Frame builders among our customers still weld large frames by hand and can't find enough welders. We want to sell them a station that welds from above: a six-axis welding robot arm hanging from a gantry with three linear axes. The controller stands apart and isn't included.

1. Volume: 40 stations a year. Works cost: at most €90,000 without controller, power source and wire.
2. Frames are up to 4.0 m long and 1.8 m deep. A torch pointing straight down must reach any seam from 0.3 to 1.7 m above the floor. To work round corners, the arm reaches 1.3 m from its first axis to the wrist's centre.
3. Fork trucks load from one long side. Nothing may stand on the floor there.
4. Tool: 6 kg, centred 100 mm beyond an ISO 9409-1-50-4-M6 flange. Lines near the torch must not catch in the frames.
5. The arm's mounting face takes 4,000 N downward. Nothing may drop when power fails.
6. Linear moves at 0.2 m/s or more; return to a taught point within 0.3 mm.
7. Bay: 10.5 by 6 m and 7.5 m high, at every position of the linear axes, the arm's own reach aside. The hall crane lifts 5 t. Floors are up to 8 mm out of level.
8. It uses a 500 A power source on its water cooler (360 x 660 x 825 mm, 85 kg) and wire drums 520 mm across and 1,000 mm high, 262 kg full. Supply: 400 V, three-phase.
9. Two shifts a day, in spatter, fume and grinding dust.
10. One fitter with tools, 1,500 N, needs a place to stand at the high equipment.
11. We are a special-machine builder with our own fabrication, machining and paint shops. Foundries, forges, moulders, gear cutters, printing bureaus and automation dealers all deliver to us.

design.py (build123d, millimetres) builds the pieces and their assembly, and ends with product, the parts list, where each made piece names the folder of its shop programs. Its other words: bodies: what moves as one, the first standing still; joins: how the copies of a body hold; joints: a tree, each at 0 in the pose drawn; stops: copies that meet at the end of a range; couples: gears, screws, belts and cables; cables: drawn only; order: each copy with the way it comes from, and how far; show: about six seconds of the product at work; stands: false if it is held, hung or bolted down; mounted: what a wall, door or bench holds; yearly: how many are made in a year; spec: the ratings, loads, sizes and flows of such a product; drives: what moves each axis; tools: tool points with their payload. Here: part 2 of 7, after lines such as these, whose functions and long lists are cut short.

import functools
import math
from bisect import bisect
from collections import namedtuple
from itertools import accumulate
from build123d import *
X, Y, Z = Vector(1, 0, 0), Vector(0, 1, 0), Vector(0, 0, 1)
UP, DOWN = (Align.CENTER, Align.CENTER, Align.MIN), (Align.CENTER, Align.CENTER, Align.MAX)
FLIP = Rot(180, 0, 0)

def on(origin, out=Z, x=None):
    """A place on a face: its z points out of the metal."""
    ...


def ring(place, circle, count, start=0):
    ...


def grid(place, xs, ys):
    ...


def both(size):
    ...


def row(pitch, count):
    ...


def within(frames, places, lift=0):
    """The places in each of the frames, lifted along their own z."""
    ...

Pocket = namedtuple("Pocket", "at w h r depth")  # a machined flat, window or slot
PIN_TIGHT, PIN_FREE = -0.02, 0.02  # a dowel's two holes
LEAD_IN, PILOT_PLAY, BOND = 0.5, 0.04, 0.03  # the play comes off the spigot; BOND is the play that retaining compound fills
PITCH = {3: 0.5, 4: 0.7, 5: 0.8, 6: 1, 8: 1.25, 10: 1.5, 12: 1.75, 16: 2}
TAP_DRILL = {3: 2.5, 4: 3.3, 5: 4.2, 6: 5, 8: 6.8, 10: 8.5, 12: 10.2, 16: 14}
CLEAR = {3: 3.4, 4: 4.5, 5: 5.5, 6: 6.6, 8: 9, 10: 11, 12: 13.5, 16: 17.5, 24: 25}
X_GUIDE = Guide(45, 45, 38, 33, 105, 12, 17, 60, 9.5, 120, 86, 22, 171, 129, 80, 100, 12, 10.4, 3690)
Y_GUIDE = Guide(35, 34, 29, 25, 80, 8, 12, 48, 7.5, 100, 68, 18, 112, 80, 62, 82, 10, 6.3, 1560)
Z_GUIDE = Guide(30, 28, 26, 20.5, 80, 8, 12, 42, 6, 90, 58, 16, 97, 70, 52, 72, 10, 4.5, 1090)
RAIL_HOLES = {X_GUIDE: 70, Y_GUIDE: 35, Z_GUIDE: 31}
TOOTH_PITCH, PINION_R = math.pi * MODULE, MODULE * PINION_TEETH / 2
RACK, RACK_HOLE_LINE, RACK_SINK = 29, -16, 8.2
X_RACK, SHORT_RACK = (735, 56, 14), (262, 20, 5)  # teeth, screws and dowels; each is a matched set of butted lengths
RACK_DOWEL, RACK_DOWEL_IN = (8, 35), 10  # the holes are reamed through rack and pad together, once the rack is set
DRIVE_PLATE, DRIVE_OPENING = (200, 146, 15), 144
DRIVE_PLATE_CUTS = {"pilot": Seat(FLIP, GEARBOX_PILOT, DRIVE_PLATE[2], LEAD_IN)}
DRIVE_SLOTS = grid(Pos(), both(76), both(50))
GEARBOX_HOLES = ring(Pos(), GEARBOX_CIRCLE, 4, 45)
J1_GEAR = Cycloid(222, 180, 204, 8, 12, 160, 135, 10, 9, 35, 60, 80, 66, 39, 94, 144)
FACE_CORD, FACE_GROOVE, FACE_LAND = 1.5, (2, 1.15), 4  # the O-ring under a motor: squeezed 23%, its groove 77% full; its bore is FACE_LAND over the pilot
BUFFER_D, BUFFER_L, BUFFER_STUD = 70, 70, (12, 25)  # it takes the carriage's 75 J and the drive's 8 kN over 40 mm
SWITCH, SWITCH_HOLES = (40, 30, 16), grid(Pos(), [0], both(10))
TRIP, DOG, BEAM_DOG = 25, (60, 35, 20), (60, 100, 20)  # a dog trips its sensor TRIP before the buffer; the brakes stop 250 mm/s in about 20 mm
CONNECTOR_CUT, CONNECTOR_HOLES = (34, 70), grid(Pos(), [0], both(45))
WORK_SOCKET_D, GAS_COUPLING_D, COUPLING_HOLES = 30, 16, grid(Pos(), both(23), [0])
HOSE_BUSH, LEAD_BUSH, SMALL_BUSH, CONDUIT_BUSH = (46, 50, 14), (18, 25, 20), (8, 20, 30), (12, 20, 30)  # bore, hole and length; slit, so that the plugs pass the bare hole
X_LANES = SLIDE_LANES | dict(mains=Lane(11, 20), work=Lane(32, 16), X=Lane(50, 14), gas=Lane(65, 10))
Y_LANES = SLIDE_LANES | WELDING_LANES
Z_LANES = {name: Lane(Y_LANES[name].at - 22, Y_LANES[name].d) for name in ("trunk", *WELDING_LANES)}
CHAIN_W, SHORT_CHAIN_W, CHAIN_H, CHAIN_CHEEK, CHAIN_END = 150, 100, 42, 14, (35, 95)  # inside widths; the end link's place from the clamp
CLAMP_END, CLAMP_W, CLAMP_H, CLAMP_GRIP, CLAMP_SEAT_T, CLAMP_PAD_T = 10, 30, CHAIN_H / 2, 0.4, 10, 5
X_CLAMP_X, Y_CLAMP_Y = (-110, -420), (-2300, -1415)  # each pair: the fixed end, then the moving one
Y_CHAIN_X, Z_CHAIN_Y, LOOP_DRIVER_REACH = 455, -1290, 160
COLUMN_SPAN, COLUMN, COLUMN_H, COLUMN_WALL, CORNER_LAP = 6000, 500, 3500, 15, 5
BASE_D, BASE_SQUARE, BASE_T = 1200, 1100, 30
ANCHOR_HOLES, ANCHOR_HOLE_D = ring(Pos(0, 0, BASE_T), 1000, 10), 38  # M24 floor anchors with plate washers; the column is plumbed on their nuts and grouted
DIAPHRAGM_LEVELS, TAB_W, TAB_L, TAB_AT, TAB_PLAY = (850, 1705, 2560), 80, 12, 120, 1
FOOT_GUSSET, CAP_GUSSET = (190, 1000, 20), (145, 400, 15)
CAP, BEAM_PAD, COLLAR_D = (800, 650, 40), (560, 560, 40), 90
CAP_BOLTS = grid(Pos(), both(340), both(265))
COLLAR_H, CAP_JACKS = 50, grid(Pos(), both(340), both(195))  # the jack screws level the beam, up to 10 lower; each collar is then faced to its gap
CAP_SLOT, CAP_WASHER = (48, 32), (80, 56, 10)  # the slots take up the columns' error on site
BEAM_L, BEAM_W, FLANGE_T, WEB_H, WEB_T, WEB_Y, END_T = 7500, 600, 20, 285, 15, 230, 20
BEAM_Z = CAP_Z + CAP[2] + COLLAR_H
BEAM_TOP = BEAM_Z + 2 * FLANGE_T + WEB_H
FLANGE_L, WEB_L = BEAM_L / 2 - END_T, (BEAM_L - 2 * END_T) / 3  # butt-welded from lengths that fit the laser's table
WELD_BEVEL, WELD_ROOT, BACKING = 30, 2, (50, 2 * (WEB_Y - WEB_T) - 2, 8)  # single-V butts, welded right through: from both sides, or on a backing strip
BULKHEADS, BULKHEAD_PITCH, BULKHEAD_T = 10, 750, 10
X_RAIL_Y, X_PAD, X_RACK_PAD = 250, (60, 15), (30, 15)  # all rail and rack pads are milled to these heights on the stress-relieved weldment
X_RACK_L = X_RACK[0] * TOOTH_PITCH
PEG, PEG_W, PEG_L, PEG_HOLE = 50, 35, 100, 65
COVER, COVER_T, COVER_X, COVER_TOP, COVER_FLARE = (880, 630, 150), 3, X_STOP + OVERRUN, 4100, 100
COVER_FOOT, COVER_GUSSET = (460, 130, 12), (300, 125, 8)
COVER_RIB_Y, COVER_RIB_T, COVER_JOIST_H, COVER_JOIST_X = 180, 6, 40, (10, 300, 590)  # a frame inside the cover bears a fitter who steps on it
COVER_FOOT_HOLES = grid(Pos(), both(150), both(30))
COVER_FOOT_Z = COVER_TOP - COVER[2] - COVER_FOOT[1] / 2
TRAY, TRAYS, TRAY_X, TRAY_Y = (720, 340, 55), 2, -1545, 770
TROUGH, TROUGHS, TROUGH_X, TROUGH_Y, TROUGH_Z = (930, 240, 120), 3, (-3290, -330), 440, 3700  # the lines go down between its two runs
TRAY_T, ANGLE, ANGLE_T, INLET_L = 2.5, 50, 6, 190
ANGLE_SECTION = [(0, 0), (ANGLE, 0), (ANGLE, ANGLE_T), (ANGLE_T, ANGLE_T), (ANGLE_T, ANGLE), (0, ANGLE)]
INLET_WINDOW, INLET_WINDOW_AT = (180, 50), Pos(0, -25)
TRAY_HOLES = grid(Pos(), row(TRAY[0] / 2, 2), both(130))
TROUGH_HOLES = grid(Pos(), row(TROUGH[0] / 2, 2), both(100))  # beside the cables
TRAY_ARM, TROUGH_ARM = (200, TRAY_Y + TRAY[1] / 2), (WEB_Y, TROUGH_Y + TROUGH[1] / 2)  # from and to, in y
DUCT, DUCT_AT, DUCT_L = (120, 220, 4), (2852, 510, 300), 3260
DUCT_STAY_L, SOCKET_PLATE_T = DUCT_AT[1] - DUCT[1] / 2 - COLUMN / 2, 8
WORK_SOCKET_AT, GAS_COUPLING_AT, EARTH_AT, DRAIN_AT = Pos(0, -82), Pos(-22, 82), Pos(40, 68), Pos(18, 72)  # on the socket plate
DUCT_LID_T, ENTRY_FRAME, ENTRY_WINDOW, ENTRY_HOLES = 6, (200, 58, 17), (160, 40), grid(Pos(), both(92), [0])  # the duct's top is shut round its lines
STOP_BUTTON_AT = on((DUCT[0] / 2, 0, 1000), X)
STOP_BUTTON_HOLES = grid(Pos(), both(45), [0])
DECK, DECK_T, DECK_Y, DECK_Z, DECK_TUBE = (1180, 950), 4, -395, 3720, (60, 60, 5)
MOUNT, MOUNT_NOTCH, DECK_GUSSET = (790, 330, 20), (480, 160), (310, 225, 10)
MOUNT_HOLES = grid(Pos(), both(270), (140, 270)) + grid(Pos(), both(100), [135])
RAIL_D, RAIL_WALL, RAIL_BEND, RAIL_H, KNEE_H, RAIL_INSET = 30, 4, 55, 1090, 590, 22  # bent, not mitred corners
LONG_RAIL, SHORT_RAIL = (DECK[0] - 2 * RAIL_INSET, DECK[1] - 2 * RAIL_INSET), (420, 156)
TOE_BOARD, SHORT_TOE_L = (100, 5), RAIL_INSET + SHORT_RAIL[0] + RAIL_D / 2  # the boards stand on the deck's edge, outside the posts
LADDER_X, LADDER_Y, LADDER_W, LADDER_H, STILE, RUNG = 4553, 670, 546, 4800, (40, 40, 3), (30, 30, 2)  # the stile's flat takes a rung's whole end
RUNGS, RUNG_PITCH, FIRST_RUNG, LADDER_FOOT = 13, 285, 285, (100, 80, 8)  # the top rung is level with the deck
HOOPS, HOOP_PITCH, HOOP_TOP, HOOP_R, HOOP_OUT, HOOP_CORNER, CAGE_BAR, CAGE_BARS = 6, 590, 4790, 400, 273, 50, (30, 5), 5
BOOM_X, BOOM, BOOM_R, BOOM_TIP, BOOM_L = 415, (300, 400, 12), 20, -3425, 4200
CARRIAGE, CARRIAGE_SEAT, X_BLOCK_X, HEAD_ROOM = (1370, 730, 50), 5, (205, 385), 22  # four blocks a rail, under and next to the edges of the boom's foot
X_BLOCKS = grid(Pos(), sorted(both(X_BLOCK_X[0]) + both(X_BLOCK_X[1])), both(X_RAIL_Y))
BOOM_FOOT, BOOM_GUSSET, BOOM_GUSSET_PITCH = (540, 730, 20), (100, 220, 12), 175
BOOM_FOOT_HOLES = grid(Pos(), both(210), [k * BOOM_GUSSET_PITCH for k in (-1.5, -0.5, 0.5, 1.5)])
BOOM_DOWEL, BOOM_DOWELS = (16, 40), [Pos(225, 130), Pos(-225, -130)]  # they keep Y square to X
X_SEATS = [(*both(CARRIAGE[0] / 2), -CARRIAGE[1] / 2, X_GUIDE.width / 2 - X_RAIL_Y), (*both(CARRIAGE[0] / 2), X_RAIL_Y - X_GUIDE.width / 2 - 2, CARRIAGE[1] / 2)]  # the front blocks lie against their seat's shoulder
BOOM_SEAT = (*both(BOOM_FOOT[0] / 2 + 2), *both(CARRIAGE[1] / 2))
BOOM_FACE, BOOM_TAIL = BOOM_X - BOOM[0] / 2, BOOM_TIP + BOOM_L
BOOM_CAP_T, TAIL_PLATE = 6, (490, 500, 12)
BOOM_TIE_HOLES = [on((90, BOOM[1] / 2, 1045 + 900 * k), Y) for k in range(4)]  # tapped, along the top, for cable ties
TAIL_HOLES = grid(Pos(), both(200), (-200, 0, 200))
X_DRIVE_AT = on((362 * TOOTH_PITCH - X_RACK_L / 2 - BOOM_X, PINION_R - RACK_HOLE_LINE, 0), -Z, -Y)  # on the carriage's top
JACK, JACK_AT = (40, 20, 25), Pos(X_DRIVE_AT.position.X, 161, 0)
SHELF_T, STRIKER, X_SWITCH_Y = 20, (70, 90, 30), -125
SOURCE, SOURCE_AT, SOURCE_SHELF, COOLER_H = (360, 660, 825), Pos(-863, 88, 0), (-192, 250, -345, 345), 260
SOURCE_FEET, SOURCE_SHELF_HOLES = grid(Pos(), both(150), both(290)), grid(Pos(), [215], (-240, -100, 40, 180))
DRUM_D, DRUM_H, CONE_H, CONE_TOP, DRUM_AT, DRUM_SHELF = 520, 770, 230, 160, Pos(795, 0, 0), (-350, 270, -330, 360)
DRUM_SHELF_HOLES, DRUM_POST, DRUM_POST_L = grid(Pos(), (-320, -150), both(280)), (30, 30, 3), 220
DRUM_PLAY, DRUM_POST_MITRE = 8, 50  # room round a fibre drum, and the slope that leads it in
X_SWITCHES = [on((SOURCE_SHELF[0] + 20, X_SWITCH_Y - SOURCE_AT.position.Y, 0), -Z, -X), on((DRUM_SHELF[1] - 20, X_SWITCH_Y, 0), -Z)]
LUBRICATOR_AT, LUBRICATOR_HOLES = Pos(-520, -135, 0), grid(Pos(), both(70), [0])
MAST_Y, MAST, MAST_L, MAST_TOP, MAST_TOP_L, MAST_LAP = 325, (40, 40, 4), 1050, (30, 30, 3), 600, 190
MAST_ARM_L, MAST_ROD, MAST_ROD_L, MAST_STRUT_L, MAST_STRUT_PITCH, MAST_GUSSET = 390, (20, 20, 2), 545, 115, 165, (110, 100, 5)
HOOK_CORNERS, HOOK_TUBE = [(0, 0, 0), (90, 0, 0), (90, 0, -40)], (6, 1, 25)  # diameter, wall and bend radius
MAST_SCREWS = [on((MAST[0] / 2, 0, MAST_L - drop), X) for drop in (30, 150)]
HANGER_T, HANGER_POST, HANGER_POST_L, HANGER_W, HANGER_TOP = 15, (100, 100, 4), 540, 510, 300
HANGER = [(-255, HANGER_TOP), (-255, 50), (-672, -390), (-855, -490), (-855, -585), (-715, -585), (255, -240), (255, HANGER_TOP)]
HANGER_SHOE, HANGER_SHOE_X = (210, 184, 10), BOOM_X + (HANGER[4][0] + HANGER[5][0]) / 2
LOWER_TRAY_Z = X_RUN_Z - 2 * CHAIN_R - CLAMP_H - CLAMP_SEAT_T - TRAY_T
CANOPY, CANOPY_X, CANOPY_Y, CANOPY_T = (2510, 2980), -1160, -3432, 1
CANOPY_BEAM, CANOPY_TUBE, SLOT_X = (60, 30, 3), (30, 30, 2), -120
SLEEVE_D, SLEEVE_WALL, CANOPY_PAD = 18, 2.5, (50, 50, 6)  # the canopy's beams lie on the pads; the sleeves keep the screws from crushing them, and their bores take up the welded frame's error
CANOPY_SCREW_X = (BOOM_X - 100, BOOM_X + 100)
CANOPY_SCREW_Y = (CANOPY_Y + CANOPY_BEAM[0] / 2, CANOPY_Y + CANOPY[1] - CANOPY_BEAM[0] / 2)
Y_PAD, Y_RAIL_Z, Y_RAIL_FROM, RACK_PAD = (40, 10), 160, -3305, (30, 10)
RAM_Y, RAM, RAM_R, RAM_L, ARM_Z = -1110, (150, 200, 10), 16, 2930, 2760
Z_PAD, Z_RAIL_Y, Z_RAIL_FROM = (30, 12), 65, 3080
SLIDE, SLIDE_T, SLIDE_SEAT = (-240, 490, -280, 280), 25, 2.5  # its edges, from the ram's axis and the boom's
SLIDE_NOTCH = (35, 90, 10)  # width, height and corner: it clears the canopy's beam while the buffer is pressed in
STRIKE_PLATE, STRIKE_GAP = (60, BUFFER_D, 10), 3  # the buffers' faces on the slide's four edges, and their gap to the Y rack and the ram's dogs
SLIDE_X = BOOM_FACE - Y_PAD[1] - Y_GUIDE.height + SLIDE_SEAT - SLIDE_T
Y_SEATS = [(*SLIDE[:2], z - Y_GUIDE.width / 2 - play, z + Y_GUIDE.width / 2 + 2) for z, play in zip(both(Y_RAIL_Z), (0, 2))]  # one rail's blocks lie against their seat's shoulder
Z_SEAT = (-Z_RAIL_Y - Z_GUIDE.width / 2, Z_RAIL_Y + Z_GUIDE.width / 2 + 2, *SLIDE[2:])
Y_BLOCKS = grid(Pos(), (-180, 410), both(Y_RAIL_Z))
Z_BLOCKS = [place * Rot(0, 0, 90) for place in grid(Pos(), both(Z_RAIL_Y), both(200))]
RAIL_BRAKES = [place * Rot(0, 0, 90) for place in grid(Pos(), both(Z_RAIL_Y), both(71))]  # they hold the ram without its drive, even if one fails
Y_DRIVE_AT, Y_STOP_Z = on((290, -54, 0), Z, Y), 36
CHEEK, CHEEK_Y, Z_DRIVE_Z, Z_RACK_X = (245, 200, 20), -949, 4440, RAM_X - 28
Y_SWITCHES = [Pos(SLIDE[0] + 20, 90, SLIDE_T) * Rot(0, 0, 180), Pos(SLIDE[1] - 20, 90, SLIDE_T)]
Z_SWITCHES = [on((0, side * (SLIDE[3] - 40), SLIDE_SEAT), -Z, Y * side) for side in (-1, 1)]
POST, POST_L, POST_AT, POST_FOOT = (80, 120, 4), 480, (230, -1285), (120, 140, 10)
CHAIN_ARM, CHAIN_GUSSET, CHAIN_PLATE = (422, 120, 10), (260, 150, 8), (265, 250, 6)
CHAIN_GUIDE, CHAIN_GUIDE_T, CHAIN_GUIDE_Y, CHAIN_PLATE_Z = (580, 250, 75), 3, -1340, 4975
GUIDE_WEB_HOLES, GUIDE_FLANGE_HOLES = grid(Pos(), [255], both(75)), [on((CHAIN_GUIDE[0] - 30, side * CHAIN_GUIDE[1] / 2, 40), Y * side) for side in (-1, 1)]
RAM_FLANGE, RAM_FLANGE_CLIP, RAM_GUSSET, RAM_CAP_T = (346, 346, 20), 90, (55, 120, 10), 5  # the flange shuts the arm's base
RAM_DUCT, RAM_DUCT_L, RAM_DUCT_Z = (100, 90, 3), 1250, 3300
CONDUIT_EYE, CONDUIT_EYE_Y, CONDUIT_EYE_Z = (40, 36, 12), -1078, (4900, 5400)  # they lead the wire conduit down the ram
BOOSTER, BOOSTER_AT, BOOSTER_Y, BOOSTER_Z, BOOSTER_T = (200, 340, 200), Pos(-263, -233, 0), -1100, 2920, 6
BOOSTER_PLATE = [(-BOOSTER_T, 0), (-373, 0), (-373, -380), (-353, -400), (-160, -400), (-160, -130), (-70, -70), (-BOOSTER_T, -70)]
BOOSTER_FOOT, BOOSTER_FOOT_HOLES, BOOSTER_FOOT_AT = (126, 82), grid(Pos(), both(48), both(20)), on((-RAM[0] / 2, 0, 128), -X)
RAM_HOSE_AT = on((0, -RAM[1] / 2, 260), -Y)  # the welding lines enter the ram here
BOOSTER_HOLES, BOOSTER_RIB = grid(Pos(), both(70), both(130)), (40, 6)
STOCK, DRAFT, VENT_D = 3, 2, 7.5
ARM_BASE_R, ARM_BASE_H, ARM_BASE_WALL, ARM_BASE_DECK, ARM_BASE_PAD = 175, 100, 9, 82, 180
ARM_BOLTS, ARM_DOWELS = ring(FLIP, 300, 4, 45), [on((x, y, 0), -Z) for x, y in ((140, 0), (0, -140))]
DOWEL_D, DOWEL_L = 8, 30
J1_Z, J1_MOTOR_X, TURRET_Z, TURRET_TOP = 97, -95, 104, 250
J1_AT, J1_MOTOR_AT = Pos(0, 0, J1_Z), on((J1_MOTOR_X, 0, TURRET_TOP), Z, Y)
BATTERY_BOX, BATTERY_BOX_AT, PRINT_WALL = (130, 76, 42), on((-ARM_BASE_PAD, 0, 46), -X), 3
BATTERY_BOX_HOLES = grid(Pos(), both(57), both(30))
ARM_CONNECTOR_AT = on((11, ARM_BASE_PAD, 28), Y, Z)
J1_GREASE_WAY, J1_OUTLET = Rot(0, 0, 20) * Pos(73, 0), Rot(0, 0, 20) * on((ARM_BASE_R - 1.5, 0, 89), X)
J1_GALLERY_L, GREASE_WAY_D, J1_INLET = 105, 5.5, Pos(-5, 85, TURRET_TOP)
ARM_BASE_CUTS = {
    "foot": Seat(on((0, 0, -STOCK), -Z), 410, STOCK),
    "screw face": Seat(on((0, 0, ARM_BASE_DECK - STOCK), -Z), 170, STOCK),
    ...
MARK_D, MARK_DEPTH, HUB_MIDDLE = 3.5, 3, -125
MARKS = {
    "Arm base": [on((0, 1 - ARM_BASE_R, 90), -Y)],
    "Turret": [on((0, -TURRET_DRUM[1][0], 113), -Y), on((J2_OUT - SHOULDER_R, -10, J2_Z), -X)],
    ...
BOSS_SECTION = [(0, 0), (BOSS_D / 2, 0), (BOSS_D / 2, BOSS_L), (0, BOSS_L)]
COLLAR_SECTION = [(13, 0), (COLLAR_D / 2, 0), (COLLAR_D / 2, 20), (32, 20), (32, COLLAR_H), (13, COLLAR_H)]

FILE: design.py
# ======== Lofted bodies

def loft_section(x, y0, y1, z0, z1, n, mid, slope, side):
    """The outline across X at x: y0 to y1 wide at height mid, z0 to z1 high. n: 2 an ellipse, 3 full, 6 nearly square; (above, below) if they differ. Both halves lean in from mid by slope, the draft."""
    y, half, edges = (y0 + y1) / 2, (y1 - y0) / 2, []
    for high, power in zip((z1 - mid, z0 - mid), n if isinstance(n, tuple) else (n, n)):
        if abs(high) < 1e-6:
            edges.append(Edge.make_line((x, y1, mid), (x, y0, mid)))
            continue
        lean = min(slope * abs(high), 0.6 * half)
        turns = [k * math.pi / 400 for k in range(401)]
        rise = [abs(math.sin(t)) ** (2 / power) if 0 < k < 400 else 0 for k, t in enumerate(turns)]
        fine = [Vector(x, y + (half - lean * r) * math.copysign(abs(math.cos(t)) ** (2 / power), math.cos(t)), mid + high * r) for t, r in zip(turns, rise)]
        run = [0, *accumulate((b - a).length for a, b in zip(fine, fine[1:]))]
        spots = [(bisect(run, s := run[-1] * k / 12) - 1, s) for k in range(1, 12)]
        points = [fine[0], *(fine[i] + (fine[i + 1] - fine[i]) * ((s - run[i]) / (run[i + 1] - run[i])) for i, s in spots), fine[-1]]
        ways = [Vector(0, -lean, way * high).normalized() * (run[-1] / 12) for way in (1, -1)]
        edges.append(Edge.make_spline(points, ways, parameters=list(range(13)), scale=False))
    return Wire([edges[side < 0], Edge.make_line((x, y0, mid), (x, y1, mid))] if side else edges)


def rounded(s, depth, how):
    """Rows that close the end s over depth: a "dome", a barrel about "y" or "z" (which narrows at its tip, for draft), or "flat" with an edge of that radius."""
    x, y0, y1, z0, z1, n, mid = s
    y, out = (y0 + y1) / 2, []
    for f in (0.12, 0.2, 0.3, 0.4, 0.5, 0.6, 0.7, 0.8, 0.87, 0.93, 0.97, 0.99, 1):
        fy, fz = {"dome": (f, f), "y": (1, f), "z": (f, 1 - (1 - f) ** 4 * 1.3), "flat": (1, 1)}[how]
        edge = abs(depth) * (1 - f) * (how == "flat")
        out.append((x + depth * (1 - math.sqrt(1 - f * f)), y + (y0 - y) * fy + edge, y + (y1 - y) * fy - edge, mid + (z0 - mid) * fz + edge, mid + (z1 - mid) * fz - edge, n, mid))
    return out


def even(rows):
    """Rows at even steps, on curves that pass through the given ones and never overshoot them: a loft through uneven sections bulges."""
    flat = [(*r[:5], *(r[5] if isinstance(r[5], tuple) else (r[5], r[5])), r[6]) for r in rows]
    steps = [math.hypot(b[0] - a[0], max(abs(v - u) for u, v in zip(a[1:5], b[1:5]))) for a, b in zip(flat, flat[1:])]
    rates = [[(v - u) / h for u, v in zip(a, b)] for a, b, h in zip(flat, flat[1:], steps)]
    slopes = [rates[0], *([2 * p * q / (p + q) if p * q > 0 else 0 for p, q in zip(a, b)] for a, b in zip(rates, rates[1:])), rates[-1]]
    out, count = [], min(max(round(sum(steps) / 15), 20), 40)
    for i in range(count):
        s, k = i * sum(steps) / (count - 1), 0
        while k < len(steps) - 1 and s > steps[k]:
            s, k = s - steps[k], k + 1
        t, h = s / steps[k], steps[k]
        r = [(1 + 2 * t) * (1 - t) ** 2 * a + t * (1 - t) ** 2 * h * p + t * t * (3 - 2 * t) * b + t * t * (t - 1) * h * q for a, b, p, q in zip(flat[k], flat[k + 1], slopes[k], slopes[k + 1])]
        out.append((*r[:5], (r[5], r[6]), r[7]))
    return out


def laid(rows, wall, start, end, past):
    rows = [(*r[:5], r[5] if len(r) > 5 else 2.5, r[6] if len(r) > 6 else (r[3] + r[4]) / 2) for r in rows]
    if wall:
        slope = lambda k, i: (rows[min(k + 1, len(rows) - 1)][i] - rows[max(k - 1, 0)][i]) / (rows[min(k + 1, len(rows) - 1)][0] - rows[max(k - 1, 0)][0])
        rows = [(r[0], *(r[i] + wall * math.hypot(1, slope(k, i)) * (1 if i % 2 else -1) for i in range(1, 5)), *r[5:]) for k, r in enumerate(rows)]
    for way, how in ((1, start), (-1, end)):
        first, rest = (rows[0], rows[1:]) if way > 0 else (rows[-1], rows[-2::-1])
        first = (first[0] + way * (wall if how else -past * bool(wall)), *first[1:])
        rows = ((rounded(first, way * max(how[0] - wall, 1), how[1]) if how else [first]) + rest)[::way]
    return even(rows)


def body(rows, wall=0.0, start=None, end=None, side=0, past=1.0, draft=1.5, at=Plane.XY):
    """A smooth solid along X through rows (x, y0, y1, z0, z1, n, mid); n and mid may be left off; mid = z0 (a flat bottom) is for solid bodies with square or dome ends only.
    start, end: (depth, "dome", "y", "z" or "flat") closes that end inside the first or last x, round or with an edge radius, and the next row lies further in than depth; None cuts it square and leaves it open.
    With wall: the room inside, which runs past an open end. side: 1 or -1 gives only what lies above or below mid; a room then reaches 1 past it, so that a half shell is the one less the other. at: where X, Y and Z lie."""
    rows = [(*r[:6], r[6] - side * bool(wall)) for r in laid(rows, wall, start, end, past)]
    near = [(rows[max(k - 1, 0)], rows[min(k + 1, len(rows) - 1)]) for k in range(len(rows))]
    steep = [min(math.hypot(1, max(abs(b[1] - a[1]), abs(b[2] - a[2])) / (b[0] - a[0])), 4) for a, b in near]
    return Solid.make_loft([at * loft_section(*r, math.tan(math.radians(draft)) * s, side) for r, s in zip(rows, steep)])


# ======== Features: each works on the part that is being built

def drill(places, d, depth):
    with Locations(*places):
        Cylinder(d / 2, depth, align=DOWN, mode=Mode.SUBTRACT)


def tap(places, size, depth):
    """Blind threads, drilled three pitches deeper."""
    drill(places, size, depth)
    drill(places, TAP_DRILL[size], depth + 3 * PITCH[size])


def pin_holes(places, d, depth):
    """Blind holes that end in the drill's point."""
    for place in places:
        spin([(0, -depth - 0.3 * d), (d / 2, -depth), (d / 2, 0), (0, 0)], place, Mode.SUBTRACT)


def weld_bevel(x, inward, width, thickness):
    """Half of a butt weld's V, on the end at x of a plate that lies on z = 0."""
    run = (thickness - WELD_ROOT) * math.tan(math.radians(WELD_BEVEL))
    prism([(x, WELD_ROOT), (x + inward * run, thickness), (x, thickness)], *both(width / 2), Plane.XZ.location, Mode.SUBTRACT)


def pierce(places, d, thickness):
    """Holes through a plate that lies on z = 0."""
    drill([Pos(place.position.X, place.position.Y, thickness) for place in places], d, thickness)


def disc(d, start, end, at=Pos(), mode=Mode.ADD):
    with Locations(at * Pos(0, 0, start)):
        Cylinder(d / 2, end - start, align=UP, mode=mode)


def slab(w, h, start, end, corner=0, at=Pos(), mode=Mode.ADD, taper=0):
    with BuildSketch(Plane(at * Pos(0, 0, start))) as outline:
        if 2 * corner == h:
            SlotOverall(w, h)
        elif corner:
            RectangleRounded(w, h, corner)
        else:
            Rectangle(w, h)
    extrude(outline.sketch, end - start, taper=taper, mode=mode)


def prism(points, start, end, at=Pos(), mode=Mode.ADD):
    plane = Plane(at * Pos(0, 0, start))
    with BuildSketch(plane) as outline:
        Polygon(*points, align=None)
    extrude(outline.sketch, end - start, dir=plane.z_dir, mode=mode)


def spin(half_section, at=Pos(), mode=Mode.ADD):
    with BuildSketch(Plane(at * Plane.XZ.location)) as half:
        Polygon(*half_section, align=None)
    revolve(half.sketch, Axis.Z.located(at), mode=mode)


def broken(half_section, edge=LEAD_IN):
    """An anticlockwise half section with its outside corners chamfered."""
    points = []
    for before, corner, after in zip(half_section[-1:] + half_section, half_section, half_section[1:] + half_section[:1]):
        a, b = (Vector(before) - Vector(corner)).normalized(), (Vector(after) - Vector(corner)).normalized()
        points += [tuple(Vector(corner) + way * edge)[:2] for way in (a, b)] if corner[0] and b.cross(a).Z > 0 else [corner]
    return points


def gable(d, start, end, at):
    """Trims both ends to a ridge on the parting, for draft; the pull is along x."""
    half = d / 2 + 1
    ridge = half * math.tan(math.radians(DRAFT / 2))
    prism([(-half, start), (0, start - ridge), (half, start), (half, end), (0, end + ridge), (-half, end)], -d, d, at * Plane.XZ.location, Mode.INTERSECT)


def lying_boss(d, start, end, at, mode=Mode.ADD):
    """A cast boss whose axis lies in the parting."""
    with BuildPart(mode=Mode.PRIVATE) as boss:
        disc(d, start - 5, end + 5, at)
        gable(d, start, end, at)
    add(boss.part, mode=mode)


def standing_boss(d, start, end, at, mode=Mode.ADD):
    """A cast boss along the pull, d across at the parting."""
    slope = math.tan(math.radians(DRAFT))
    spin([(0, start), (d / 2 + slope * start, start), (d / 2, 0), (d / 2 - slope * end, end), (0, end)], at, mode)


def machine(cuts):
    for cut in cuts.values():
        if isinstance(cut, Pocket):
            slab(cut.w, cut.h, -cut.depth, 0, cut.r, cut.at, Mode.SUBTRACT)
        else:
            mouth = [(cut.d / 2, -cut.lead), (cut.d / 2 + cut.lead, 0)] if cut.lead else [(cut.d / 2, 0)]
            spin([(0, -cut.depth), (cut.d / 2, -cut.depth), *mouth, (0, 0)], cut.at, Mode.SUBTRACT)


def clipped(w, h, clip):
    """The corners of a rectangle with its corners cut off."""
    quarter = [(w / 2, h / 2 - clip), (w / 2 - clip, h / 2)]
    half = quarter + [(-x, y) for x, y in quarter[::-1]]
    return half + [(-x, -y) for x, y in half]


def between(x0, x1, y0, y1):
    return [(x0, y0), (x1, y0), (x1, y1), (x0, y1)]


def block_holes(guide):
    return grid(Pos(), both(guide.along / 2), both(guide.across / 2))


def rail_length(guide):
    return guide.pitch * RAIL_HOLES[guide]


def rail_holes(guide):
    return grid(Pos(), row(guide.pitch, RAIL_HOLES[guide]), [0])


def rack_holes(teeth, count):
    return grid(Pos(), row(teeth * TOOTH_PITCH / count, count), [RACK_HOLE_LINE])


def motor_holes(servo, at=Pos()):
    return ring(at, servo.circle, 4 if servo.flange > 40 else 2, 45)


def face_ring_d(servo):
    return servo.pilot + FACE_LAND + FACE_CORD


def face_groove(servo, at):
    spin(between(*[(face_ring_d(servo) + w) / 2 for w in both(FACE_GROOVE[0])], -FACE_GROOVE[1], 0), at, Mode.SUBTRACT)


def case_holes(gear, at=Pos()):
    return ring(at, gear.circle, gear.count, 15)


def carrier_holes(gear, at=Pos()):
    return ring(at, gear.out_circle, gear.out_count)


def cap_holes(hub, at=Pos()):
    return ring(at, (hub.boss + hub.opening) / 2, 4, 45)


# ======== Stock shapes

def plate(w, h, thickness, *holes, corner=0):
    """A rectangle about the origin; holes: (places, diameter)."""
    with BuildPart() as part:
        slab(w, h, 0, thickness, corner)
        for places, d in holes:
            pierce(places, d, thickness)
    return part.part


def blank(outline, thickness, *holes):
    with BuildPart() as part:
        prism(outline, 0, thickness)
        for places, d in holes:
            pierce(places, d, thickness)
    return part.part


def gusset(foot, height, thickness):
    """A rib with blunt toes, its corner sniped to clear the seam."""
    toe = max(thickness, 10)
    return blank([(toe, 0), (foot, 0), (foot, toe), (toe, height), (0, height), (0, toe)], thickness)


def box_tube(size, length, *holes, corner=None):
    """Hollow section along z; holes: (places, diameter), through one wall."""
    w, h, wall = size
    corner = corner or 1.5 * wall
    with BuildPart() as part:
        with BuildSketch():
            RectangleRounded(w, h, corner)
            RectangleRounded(w - 2 * wall, h - 2 * wall, corner - wall, mode=Mode.SUBTRACT)
        extrude(amount=length)
        for places, d in holes:
            drill(places, d, wall)
    return part.part


def pad(size, length, *holes):
    """Bright flat bar along x; holes: (count, diameter), at even steps."""
    return blank(between(0, length, *both(size[0] / 2)), size[1], *[(grid(Pos(), row(length / count, count), [0]), d) for count, d in holes])


def channel(size, thickness, holes=()):
    """Sheet folded to a U along x, its floor on z = 0, with an inside radius of one thickness and a half."""
    length, width, height = size
    with BuildPart() as part:
        with BuildSketch(Plane.YZ):
            for inset, mode in ((0, Mode.ADD), (thickness, Mode.SUBTRACT)):
                with Locations((0, height)):
                    RectangleRounded(width - 2 * inset, 2 * (height - inset), 2.5 * thickness - inset, mode=mode)
            Rectangle(width, 2 * height, mode=Mode.INTERSECT)
        extrude(amount=length)
        if holes:
            pierce(holes, CLEAR[6], thickness)
    return part.part


def angle_arm(span, middle, holes):
    """Equal angle along z, tapped in the leg that lies along x, for a tray whose middle is given in the span's measure."""
    with BuildPart() as part:
        prism(ANGLE_SECTION, 0, span[1] - span[0])
        drill([on((ANGLE / 2, 0, middle - span[0] + hole.position.Y), -Y) for hole in holes[:2]], 6, ANGLE_T)
    return part.part


def bent_tube(corners, d=RAIL_D, wall=RAIL_WALL, radius=RAIL_BEND):
    with BuildPart() as part:
        with BuildLine() as path:
            FilletPolyline(*corners, radius=radius)
        with BuildSketch(Plane(corners[0], z_dir=Vector(corners[1]) - Vector(corners[0]))):
            Circle(d / 2)
            Circle(d / 2 - wall, mode=Mode.SUBTRACT)
        sweep(path=path.wire())
    return part.part


def turned(half_section, *holes):
    """holes: (places, diameter, depth)."""
    with BuildPart() as part:
        spin(broken(half_section))
        for places, d, depth in holes:
            drill(places, d, depth)
    return part.part


# ======== Columns and beam

def make_base_plate():
    with BuildPart() as part:
        with BuildSketch():
            Circle(BASE_D / 2)
            Rectangle(BASE_SQUARE, BASE_SQUARE, mode=Mode.INTERSECT)
        extrude(amount=BASE_T)
        drill(ANCHOR_HOLES, ANCHOR_HOLE_D, BASE_T)
    return part.part


def make_column_wall():
    inside = COLUMN / 2 - COLUMN_WALL
    with BuildPart() as part:
        prism(between(-inside, inside + CORNER_LAP, 0, COLUMN_H), 0, COLUMN_WALL)
        for slot in grid(Pos(0, COLUMN_WALL / 2), both(TAB_AT), DIAPHRAGM_LEVELS):  # the diaphragms' tabs are plug-welded in these
            slab(TAB_W + TAB_PLAY, COLUMN_WALL + TAB_PLAY, 0, COLUMN_WALL, at=slot, mode=Mode.SUBTRACT)
    return part.part


def make_column_diaphragm():
    inside = COLUMN - 2 * COLUMN_WALL
    with BuildPart() as part:
        prism(clipped(inside, inside, 25), 0, COLUMN_WALL)
        for tabs in within([Pos(), Rot(0, 0, 90)], grid(Pos(), both(TAB_AT), [0])):
            slab(TAB_W, inside + 2 * TAB_L, 0, COLUMN_WALL, at=tabs)
        pierce([Pos()], COLUMN / 2, COLUMN_WALL)
    return part.part


def make_foot_gusset():
    return gusset(*FOOT_GUSSET)


def make_cap_gusset():
    return gusset(*CAP_GUSSET)


def make_cap_plate():
    return blank(clipped(*CAP[:2], 30), CAP[2], (CAP_BOLTS + [Pos()], CLEAR[24]), (CAP_JACKS, 16))  # the middle hole vents the column


def make_cap_washer():
    return plate(*CAP_WASHER, ([Pos()], CLEAR[24]), corner=5)


def make_levelling_collar():
    return turned(COLLAR_SECTION)


def make_beam_pad():
    return plate(*BEAM_PAD, ([Pos()], 400), corner=30)


def beam_flange(slots=()):
    with BuildPart() as part:
        prism(between(0, FLANGE_L, *both(BEAM_W / 2)), 0, FLANGE_T)
        weld_bevel(0, 1, BEAM_W, FLANGE_T)
        for slot in slots:
            slab(*CAP_SLOT, 0, FLANGE_T, CAP_SLOT[1] / 2, slot, Mode.SUBTRACT)
    return part.part


def make_bottom_flange():
    return beam_flange(within([Pos(COLUMN_SPAN / 2, 0)], CAP_BOLTS))


def make_top_flange():
    return beam_flange()


def make_backing_strip():
    return plate(*BACKING)


def make_beam_web():
    with BuildPart() as part:
        slab(WEB_L, WEB_H, 0, WEB_T)
        for side in (-1, 1):
            weld_bevel(side * WEB_L / 2, -side, WEB_H, WEB_T)
    return part.part


def make_beam_diaphragm():
    return blank(clipped(2 * (WEB_Y - WEB_T), WEB_H, 25), BULKHEAD_T, ([Pos()], 150))


def make_beam_end_plate():
    return blank(between(*both(BEAM_W / 2), 0, BEAM_TOP - BEAM_Z), END_T, (MOUNT_HOLES, 16), (within([Pos(0, COVER_FOOT_Z - BEAM_Z)], COVER_FOOT_HOLES), 10))


def make_lifting_boss():
    return turned(BOSS_SECTION)


def make_x_rail_pad():
    return pad(X_PAD, rail_length(X_GUIDE) / 2, (RAIL_HOLES[X_GUIDE] // 2, X_GUIDE.screw))


def make_x_rack_pad():
    return pad(X_RACK_PAD, X_RACK_L / 2, (X_RACK[1] // 2, 8), (X_RACK[2] // 2, RACK_DOWEL[0] + PIN_TIGHT))


def make_stop_peg():
    with BuildPart() as part:
        slab(PEG, PEG_W, 0, PEG_L)
        tap([on((PEG / 2, 0, PEG_HOLE), X)], BUFFER_STUD[0], BUFFER_STUD[1] + 4)
    return part.part


def make_beam_dog():
    return plate(*BEAM_DOG)


def make_sensor_dog():
    return plate(*DOG)


def make_end_cover():
    return channel(COVER, COVER_T)


def make_cover_end():
    return blank([(-COVER[1] / 2, 0), (COVER[1] / 2 + COVER_FLARE, 0), (COVER[1] / 2, COVER[2]), (-COVER[1] / 2, COVER[2])], COVER_T)


def make_cover_floor():
    return blank(between(0, COVER_X + COVER[0] - BEAM_L / 2, *both(COVER[1] / 2 - COVER_T)), COVER_T)


def make_cover_foot():
    return plate(*COVER_FOOT, (COVER_FOOT_HOLES, CLEAR[10]))


def make_cover_rib():
    return blank(between(0, COVER[0], 0, COVER[2] - 2 * COVER_T), COVER_RIB_T)


def make_cover_joist():
    return plate(2 * COVER_RIB_Y - COVER_RIB_T, COVER_JOIST_H, COVER_RIB_T)


def make_cover_gusset():
    return gusset(*COVER_GUSSET)


# ======== Cable ways

def make_tray():
    return channel(TRAY, TRAY_T, TRAY_HOLES)


def make_tray_end():
    return plate(*TRAY[1:], TRAY_T, corner=3)


def make_tray_arm():
    return angle_arm(TRAY_ARM, TRAY_Y, TRAY_HOLES)


def make_tray_hanger():
    return blank(ANGLE_SECTION, BEAM_Z - LOWER_TRAY_Z)


def make_trough():
    return channel(TROUGH, TRAY_T, TROUGH_HOLES)


def make_trough_inlet():
    return channel((INLET_L, *TROUGH[1:]), TRAY_T)


def make_inlet_end():
    with BuildPart() as part:
        slab(*TROUGH[1:], 0, TRAY_T, 3)
        slab(*INLET_WINDOW, 0, TRAY_T, 12, INLET_WINDOW_AT, Mode.SUBTRACT)  # the cables come in here
    return part.part


def make_trough_arm():
    return angle_arm(TROUGH_ARM, TROUGH_Y, TROUGH_HOLES)


def make_riser_duct():
    return box_tube(DUCT, DUCT_L, (within([STOP_BUTTON_AT], STOP_BUTTON_HOLES), 4), ([STOP_BUTTON_AT], 20))


def make_duct_lid():
    with BuildPart() as part:
        slab(DUCT[1], DUCT[0], 0, DUCT_LID_T, 6)
        slab(*ENTRY_WINDOW, 0, DUCT_LID_T, 5, mode=Mode.SUBTRACT)
        pierce(ENTRY_HOLES, 5, DUCT_LID_T)
    return part.part


def make_duct_stay():
    return box_tube(HANGER_POST, DUCT_STAY_L)


def make_socket_plate():
    with BuildPart() as part:
        slab(*DUCT[:2], 0, SOCKET_PLATE_T, 6)
        for socket in grid(Pos(), both(30), [0]):
            slab(*CONNECTOR_CUT, 0, SOCKET_PLATE_T, 4, socket, Mode.SUBTRACT)
            pierce(within([socket], CONNECTOR_HOLES), 4, SOCKET_PLATE_T)
        for socket, d in ((WORK_SOCKET_AT, WORK_SOCKET_D), (GAS_COUPLING_AT, GAS_COUPLING_D)):
            pierce([socket], d + 1, SOCKET_PLATE_T)
            pierce(within([socket], COUPLING_HOLES), 4, SOCKET_PLATE_T)
        pierce([EARTH_AT], 8, SOCKET_PLATE_T)  # the lug's land is masked from paint
        pierce([DRAIN_AT], 11, SOCKET_PLATE_T)  # drains the duct, and lets the earth lead in
    return part.part


def clamp_holes(width=CHAIN_W):
    return grid(Pos(), both((width + CHAIN_CHEEK) / 2), [0])


def chain_holes(width=CHAIN_W):
    return within(grid(Pos(), [0], (CHAIN_END[0] + 10, CHAIN_END[0] + 32)), clamp_holes(width))


def clamp_length(width):
    return width + CHAIN_CHEEK + 2 * CLAMP_END


def clamp_half(width, lanes):
    with BuildPart() as part:
        slab(clamp_length(width), CLAMP_W, 0, CLAMP_H, 4)
        for lane in lanes.values():
            disc(lane.d - CLAMP_GRIP, *both(CLAMP_W), on((lane.at, 0, CLAMP_H), Y), Mode.SUBTRACT)
        pierce(clamp_holes(width), CLEAR[6], CLAMP_H)
    return part.part


def make_cable_clamp():
    return clamp_half(CHAIN_W, X_LANES)


def make_boom_cable_clamp():
    return clamp_half(CHAIN_W, Y_LANES)


def make_short_cable_clamp():
    return clamp_half(SHORT_CHAIN_W, Z_LANES)


def make_clamp_seat():
    return plate(clamp_length(CHAIN_W), CLAMP_W, CLAMP_SEAT_T, (clamp_holes(), 6))


def chain_seat(width, reach=0):
    """It carries a chain's end link and the clamp behind it."""
    half = clamp_length(width) / 2
    return blank(between(-max(half, reach), half, -CLAMP_W / 2, CHAIN_END[1]), CLAMP_SEAT_T, (clamp_holes(width) + chain_holes(width), 6))


def make_chain_seat():
    return chain_seat(CHAIN_W)


def make_short_chain_seat():
    return chain_seat(SHORT_CHAIN_W)


def make_loop_driver():
    return chain_seat(SHORT_CHAIN_W, LOOP_DRIVER_REACH)


def make_clamp_pad():
    return plate(2 * CLAMP_END, CLAMP_W, CLAMP_PAD_T, ([Pos()], CLEAR[6]), corner=4)


# ======== Platform and ladder

def make_platform_mount():
    with BuildPart() as part:
        prism(between(*both(MOUNT[0] / 2), 0, MOUNT[1]), 0, MOUNT[2])
        slab(MOUNT_NOTCH[0], 2 * MOUNT_NOTCH[1], 0, MOUNT[2], 10, Pos(0, MOUNT[1]), Mode.SUBTRACT)  # clears the end cover's foot
        pierce(MOUNT_HOLES, CLEAR[16], MOUNT[2])
    return part.part


def make_platform_bearer():
    return box_tube(DECK_TUBE, DECK[0])


def make_platform_joist():
    return box_tube(DECK_TUBE, DECK[1] - 2 * DECK_TUBE[0])


def make_platform_deck():
    return blank(between(0, DECK[0], 0, DECK[1]), DECK_T)


def toe_board(length):
    return blank(between(0, length, 0, TOE_BOARD[0]), TOE_BOARD[1])


def make_front_toe_board():
    return toe_board(DECK[0])


def make_side_toe_board():
    return toe_board(DECK[1] - TOE_BOARD[1])


def make_short_toe_board():
    return toe_board(SHORT_TOE_L)


def make_end_toe_board():
    return toe_board(DECK_Y + DECK[1] - TOE_BOARD[1] - MOUNT[0] / 2)


def make_platform_gusset():
    return gusset(*DECK_GUSSET)


def hand_rail_corners(legs):
    return [(0, 0, 0), (0, 0, RAIL_H), (legs[0], 0, RAIL_H), (*legs, RAIL_H), (*legs, 0)]


def knee_rail_corners(legs):
    return [(RAIL_D / 2, 0, 0), (legs[0], 0, 0), (legs[0], legs[1] - RAIL_D / 2, 0)]


def make_hand_rail():
    return bent_tube(hand_rail_corners(LONG_RAIL))


def make_knee_rail():
    return bent_tube(knee_rail_corners(LONG_RAIL))


def make_short_hand_rail():
    return bent_tube(hand_rail_corners(SHORT_RAIL))


def make_short_knee_rail():
    return bent_tube(knee_rail_corners(SHORT_RAIL))


def round_tube(d, wall, length):
    with BuildPart() as part:
        disc(d, 0, length)
        pierce([Pos()], d - 2 * wall, length)
    return part.part


def make_lower_post():
    return round_tube(RAIL_D, RAIL_WALL, KNEE_H - RAIL_D / 2)


def make_upper_post():
    return round_tube(RAIL_D, RAIL_WALL, RAIL_H - KNEE_H - RAIL_D)


def make_ladder_stile():
    return box_tube(STILE, LADDER_H)


def make_ladder_rung():
    return box_tube(RUNG, LADDER_W - STILE[0])


def make_ladder_stay():
    return box_tube(RUNG, LADDER_Y - STILE[1] / 2 - DECK_Y - DECK[1])


def make_ladder_foot():
    return plate(*LADDER_FOOT, (grid(Pos(), (-35, 0, 35), [0]), CLEAR[10]), corner=8)


def make_cage_hoop():
    stile = (LADDER_W + STILE[0]) / 2
    with BuildPart() as part:
        with BuildLine() as path:
            for side in (1, -1):
                FilletPolyline((side * stile, 0), (side * HOOP_R, 0), (side * HOOP_R, HOOP_OUT), radius=HOOP_CORNER)
            CenterArc((0, HOOP_OUT), HOOP_R, 0, 180)
        with BuildSketch(Plane.YZ.offset(stile)):
            Rectangle(CAGE_BAR[1], CAGE_BAR[0])
        sweep(path=path.wire())
    return part.part


def make_cage_bar():
    return plate(CAGE_BAR[1], CAGE_BAR[0], (HOOPS - 1) * HOOP_PITCH + CAGE_BAR[0])

# ======== Carriage, boom and canopy

def make_carriage_plate():
    top = Pos(0, 0, CARRIAGE[2])
    with BuildPart() as part:
        slab(*CARRIAGE[:2], 0, CARRIAGE[2], 20)
        for seat in X_SEATS:
            prism(between(*seat), 0, CARRIAGE_SEAT, mode=Mode.SUBTRACT)
        prism(between(*BOOM_SEAT), -CARRIAGE_SEAT, 0, top, Mode.SUBTRACT)
        pierce(BOOM_DOWELS, BOOM_DOWEL[0] + PIN_TIGHT, CARRIAGE[2])
        pierce([X_DRIVE_AT], DRIVE_OPENING, CARRIAGE[2])
        pierce(within(X_BLOCKS, block_holes(X_GUIDE)), CLEAR[12], CARRIAGE[2])
        pierce(BOOM_FOOT_HOLES, 16, CARRIAGE[2])
        tap(within([top * X_DRIVE_AT * FLIP], DRIVE_SLOTS), 10, 20)
        tap(within([top * SOURCE_AT], SOURCE_SHELF_HOLES) + within([top * DRUM_AT], DRUM_SHELF_HOLES), 12, 22)
        tap(within([top * LUBRICATOR_AT], LUBRICATOR_HOLES), 6, 14)
        pierce([LUBRICATOR_AT], 25, CARRIAGE[2])  # the grease lines go down here
    return part.part


def make_drive_plate():
    with BuildPart() as part:
        slab(*DRIVE_PLATE[:2], 0, DRIVE_PLATE[2], 8)
        machine(DRIVE_PLATE_CUTS)
        pierce(GEARBOX_HOLES, CLEAR[10], DRIVE_PLATE[2])
        for slot in DRIVE_SLOTS:  # these set the mesh
            slab(CLEAR[10] + 6, CLEAR[10], 0, DRIVE_PLATE[2], CLEAR[10] / 2, slot, Mode.SUBTRACT)
    return part.part


def make_jack_block():
    with BuildPart() as part:
        slab(*JACK[:2], 0, JACK[2])
        drill([on((0, JACK[1] / 2, 10), Y)], 8, JACK[1])
    return part.part


def make_source_shelf():
    return blank(between(*SOURCE_SHELF), SHELF_T, (SOURCE_SHELF_HOLES + SOURCE_FEET, CLEAR[12]), (within(X_SWITCHES[:1], SWITCH_HOLES), CLEAR[4]))


def make_drum_shelf():
    return blank(between(*DRUM_SHELF), SHELF_T, (DRUM_SHELF_HOLES, CLEAR[12]), (within(X_SWITCHES[1:], SWITCH_HOLES), CLEAR[4]))


def make_striker():
    return plate(*STRIKER)


def make_drum_post():
    with BuildPart() as part:
        add(box_tube(DRUM_POST, DRUM_POST_L + DRUM_POST[0]))
        split(bisect_by=Plane(Pos(0, 0, DRUM_POST_L) * Rot(0, -DRUM_POST_MITRE, 0)), keep=Keep.BOTTOM)
    return part.part


def make_mast():
    return box_tube(MAST, MAST_L, (MAST_SCREWS, CLEAR[8]))


def make_mast_top():
    return box_tube(MAST_TOP, MAST_TOP_L)


def make_mast_arm():
    return box_tube(MAST_TOP, MAST_ARM_L)


def make_mast_strut():
    return box_tube(MAST_ROD, MAST_STRUT_L)


def make_mast_rod():
    return box_tube(MAST_ROD, MAST_ROD_L)


def make_conduit_hook():
    return bent_tube(HOOK_CORNERS, *HOOK_TUBE)


def make_mast_gusset():
    return gusset(*MAST_GUSSET)


def make_boom():
    underside = [on((BOOM_X - x, -BOOM[1] / 2, y - BOOM_TIP), -Y) for x in CANOPY_SCREW_X for y in CANOPY_SCREW_Y]
    return box_tube(BOOM, BOOM_L, (underside + BOOM_TIE_HOLES, 8), corner=BOOM_R)


def make_boom_foot():
    return plate(*BOOM_FOOT, (BOOM_FOOT_HOLES, CLEAR[16]), (BOOM_DOWELS, BOOM_DOWEL[0] + PIN_FREE), (within(X_BLOCKS[2:6], block_holes(X_GUIDE)), HEAD_ROOM))


def make_boom_gusset():
    return gusset(*BOOM_GUSSET)


def make_boom_cap():
    return plate(*BOOM[:2], BOOM_CAP_T, corner=BOOM_R)


def make_boom_tail_plate():
    return plate(*TAIL_PLATE, (TAIL_HOLES, CLEAR[12]), corner=5)


def make_y_rail_pad():
    return pad(Y_PAD, rail_length(Y_GUIDE), (RAIL_HOLES[Y_GUIDE], Y_GUIDE.screw))


def make_rack_pad():
    return pad(RACK_PAD, SHORT_RACK[0] * TOOTH_PITCH, (SHORT_RACK[1], 8), (SHORT_RACK[2], RACK_DOWEL[0] + PIN_TIGHT))


def make_hanger_plate():
    return blank(HANGER, HANGER_T, (TAIL_HOLES, 12))


def make_hanger_post():
    return box_tube(HANGER_POST, HANGER_POST_L)


def make_hanger_bar():
    return box_tube(HANGER_POST, HANGER_W - 2 * HANGER_POST[0])


def make_hanger_shoe():
    return plate(*HANGER_SHOE, (within([Pos(X_CLAMP_X[1] - HANGER_SHOE_X, 0) * Rot(0, 0, -90)], clamp_holes() + chain_holes()), 6), corner=5)


def make_canopy_beam():
    return box_tube(CANOPY_BEAM, CANOPY[0], ([on((0, side * CANOPY_BEAM[1] / 2, x - CANOPY_X), Y * side) for x in CANOPY_SCREW_X for side in (-1, 1)], SLEEVE_D))


def make_canopy_sleeve():
    return round_tube(SLEEVE_D, SLEEVE_WALL, CANOPY_TUBE[1])


def make_canopy_pad():
    return plate(*CANOPY_PAD, ([Pos()], CLEAR[8]), corner=5)


def make_canopy_rafter():
    return box_tube(CANOPY_TUBE, CANOPY[1] - 2 * CANOPY_BEAM[0])


def make_canopy_left_sheet():
    with BuildPart() as part:
        prism(between(0, BOOM_FACE - CANOPY_X, 0, CANOPY[1]), 0, CANOPY_T)
        prism(between(SLOT_X - CANOPY_X, BOOM_FACE - CANOPY_X, CANOPY_BEAM[0], CANOPY[1] - CANOPY_BEAM[0]), 0, CANOPY_T, mode=Mode.SUBTRACT)  # the ram's slot
    return part.part


def make_canopy_right_sheet():
    return blank(between(BOOM_FACE - CANOPY_X, CANOPY[0], 0, CANOPY[1]), CANOPY_T, (grid(Pos(-CANOPY_X, -CANOPY_Y), CANOPY_SCREW_X, CANOPY_SCREW_Y), SLEEVE_D - 2 * SLEEVE_WALL))


# ======== Y slide and ram

def make_slide_plate():
    with BuildPart() as part:
        prism(between(*SLIDE), 0, SLIDE_T)
        slab(2 * SLIDE_NOTCH[0], 2 * SLIDE_NOTCH[1], 0, SLIDE_T, SLIDE_NOTCH[2], Pos(SLIDE[1], SLIDE[2]), Mode.SUBTRACT)
        for seat in Y_SEATS:
            prism(between(*seat), SLIDE_T - SLIDE_SEAT, SLIDE_T, mode=Mode.SUBTRACT)
        prism(between(*Z_SEAT), 0, SLIDE_SEAT, mode=Mode.SUBTRACT)
        pierce([Y_DRIVE_AT], DRIVE_OPENING, SLIDE_T)
        pierce(within([Y_DRIVE_AT], DRIVE_SLOTS), 10, SLIDE_T)
        pierce(within(Y_SWITCHES + Z_SWITCHES, SWITCH_HOLES), CLEAR[4], SLIDE_T)
        pierce(within(Y_BLOCKS, block_holes(Y_GUIDE)) + within(Z_BLOCKS + RAIL_BRAKES, block_holes(Z_GUIDE)), CLEAR[10], SLIDE_T)
    return part.part


def make_slide_cheek():
    reach = SLIDE_X - Z_RACK_X - PINION_R
    return blank(between(-reach, CHEEK[0] - reach, *both(CHEEK[1] / 2)), CHEEK[2], ([Pos()], DRIVE_OPENING), (DRIVE_SLOTS, 10))


def make_strike_plate():
    return plate(*STRIKE_PLATE, corner=5)


def make_post_foot():
    return plate(*POST_FOOT, ([Pos(10, 0)], 40), corner=5)


def make_chain_post():
    return box_tube(POST, POST_L)


def make_chain_arm():
    return plate(*CHAIN_ARM)


def make_chain_gusset():
    return gusset(*CHAIN_GUSSET)


def make_chain_plate():
    return plate(*CHAIN_PLATE, (grid(Pos(), both(70), both(90)), CLEAR[8]), corner=3)


def make_chain_guide():
    with BuildPart() as part:
        add(channel(CHAIN_GUIDE, CHAIN_GUIDE_T, GUIDE_WEB_HOLES))
        drill(GUIDE_FLANGE_HOLES, CLEAR[10], CHAIN_GUIDE_T)
    return part.part


def make_ram():
    foot = Pos(0, 0, -RAM_FLANGE[2])
    return box_tube(RAM, RAM_L, (within([foot * BOOSTER_FOOT_AT], BOOSTER_FOOT_HOLES), 8), ([foot * RAM_HOSE_AT], HOSE_BUSH[1]), corner=RAM_R)


def make_ram_cap():
    return plate(*RAM[:2], RAM_CAP_T, corner=RAM_R)


def make_ram_flange():
    with BuildPart() as part:
        prism(clipped(*RAM_FLANGE[:2], RAM_FLANGE_CLIP), 0, RAM_FLANGE[2])
        pierce([Pos()], 60, RAM_FLANGE[2])
        pierce(ARM_BOLTS, CLEAR[16], RAM_FLANGE[2])
        for dowel, play in zip(within([Rot(0, 180, 0)], ARM_DOWELS), (0.03, 0.3)):  # one locates, the other takes up the pitch's error
            pierce([dowel], DOWEL_D + play, RAM_FLANGE[2])
    return part.part


def make_ram_gusset():
    return gusset(*RAM_GUSSET)


def make_conduit_eye():
    return plate(*CONDUIT_EYE, ([Pos()], CONDUIT_BUSH[1]))


def make_z_rail_pad():
    return pad(Z_PAD, rail_length(Z_GUIDE), (RAIL_HOLES[Z_GUIDE], Z_GUIDE.screw))


def make_ram_duct():
    w, h, wall = RAM_DUCT
    with BuildPart() as part:
        prism(between(*both(w / 2), 0, h), 0, RAM_DUCT_L)
        prism(between(*both(w / 2 - wall), wall, h), 0, RAM_DUCT_L, mode=Mode.SUBTRACT)
    return part.part


def make_booster_plate():
    return blank(BOOSTER_PLATE, BOOSTER_T, (within([BOOSTER_AT], BOOSTER_HOLES), CLEAR[6]))


def make_booster_foot():
    return plate(*BOOSTER_FOOT, BOOSTER_T, (BOOSTER_FOOT_HOLES, CLEAR[8]), corner=5)


def make_booster_rib():
    return blank(between(BOOSTER_PLATE[1][0], -BOOSTER_T, 0, BOOSTER_RIB[0]), BOOSTER_RIB[1])


# ======== Arm castings: the skin as moulded, the cores, and the piece as machined

ALONG_Z_PULL_Y, ALONG_Z_PULL_X = Plane((0, 0, 0), x_dir=Z, z_dir=Y), Plane((0, 0, 0), x_dir=Z, z_dir=-X)
PRINT_L = 40  # length of a core's print


def arm_base_skin():
    with BuildPart() as part:
        spin([(0, -STOCK), (ARM_BASE_R + 1, -STOCK), (ARM_BASE_R - 2, ARM_BASE_H + STOCK), (0, ARM_BASE_H + STOCK)])
        slab(70, BATTERY_BOX[0] + 12, -STOCK, 90, 8, Pos(30 - ARM_BASE_PAD, 0), taper=1.5)  # pad for the battery box
        slab(120, 70, -STOCK, 56, 8, Pos(ARM_CONNECTOR_AT.position.X, ARM_BASE_PAD - 31), taper=1.5)  # and for the connector
    return part.part


def arm_base_cores():
    inner, deck = ARM_BASE_R - ARM_BASE_WALL, ARM_BASE_DECK - STOCK
    with BuildPart() as room:
        spin([(0, -STOCK), (inner, -STOCK), (inner - 3, deck - 6), (inner - 9, deck), (30, deck), (28, ARM_BASE_H + PRINT_L), (0, ARM_BASE_H + PRINT_L)])
        for boss, r in [(bolt.position, 21) for bolt in ARM_BOLTS] + [(dowel.position, 14) for dowel in ARM_DOWELS]:  # lobes that run out to the wall
            slab(80 + 2 * r, 2 * r, -deck, STOCK, r, on(boss, -Z, boss.normalized()) * Pos(40, 0), Mode.SUBTRACT, DRAFT)
        spin([(0, -PRINT_L), (inner - 2, -PRINT_L), (inner + 1, -STOCK), (0, -STOCK)])
    return [room.part]


def make_arm_base():
    with BuildPart() as part:
        add(arm_base_skin())
        add(arm_base_cores(), mode=Mode.SUBTRACT)
        machine(ARM_BASE_CUTS)
        tap(ARM_BOLTS, 16, 30)
        pin_holes(ARM_DOWELS, DOWEL_D + PIN_TIGHT, DOWEL_L / 2 + 1)
        tap(within([ARM_CONNECTOR_AT], CONNECTOR_HOLES), 4, 10)
        tap([J1_OUTLET], 12, 16)
        drill([J1_OUTLET], TAP_DRILL[12], J1_GALLERY_L)
        drill([J1_AT * J1_GREASE_WAY], GREASE_WAY_D, J1_Z - J1_OUTLET.position.Z + 2)
        pin_holes(MARKS["Arm base"], MARK_D, MARK_DEPTH)
        drill(carrier_holes(J1_GEAR, J1_AT), CLEAR[10], J1_Z - ARM_BASE_DECK)
        tap(within([BATTERY_BOX_AT], BATTERY_BOX_HOLES), 4, 10)
    return part.part
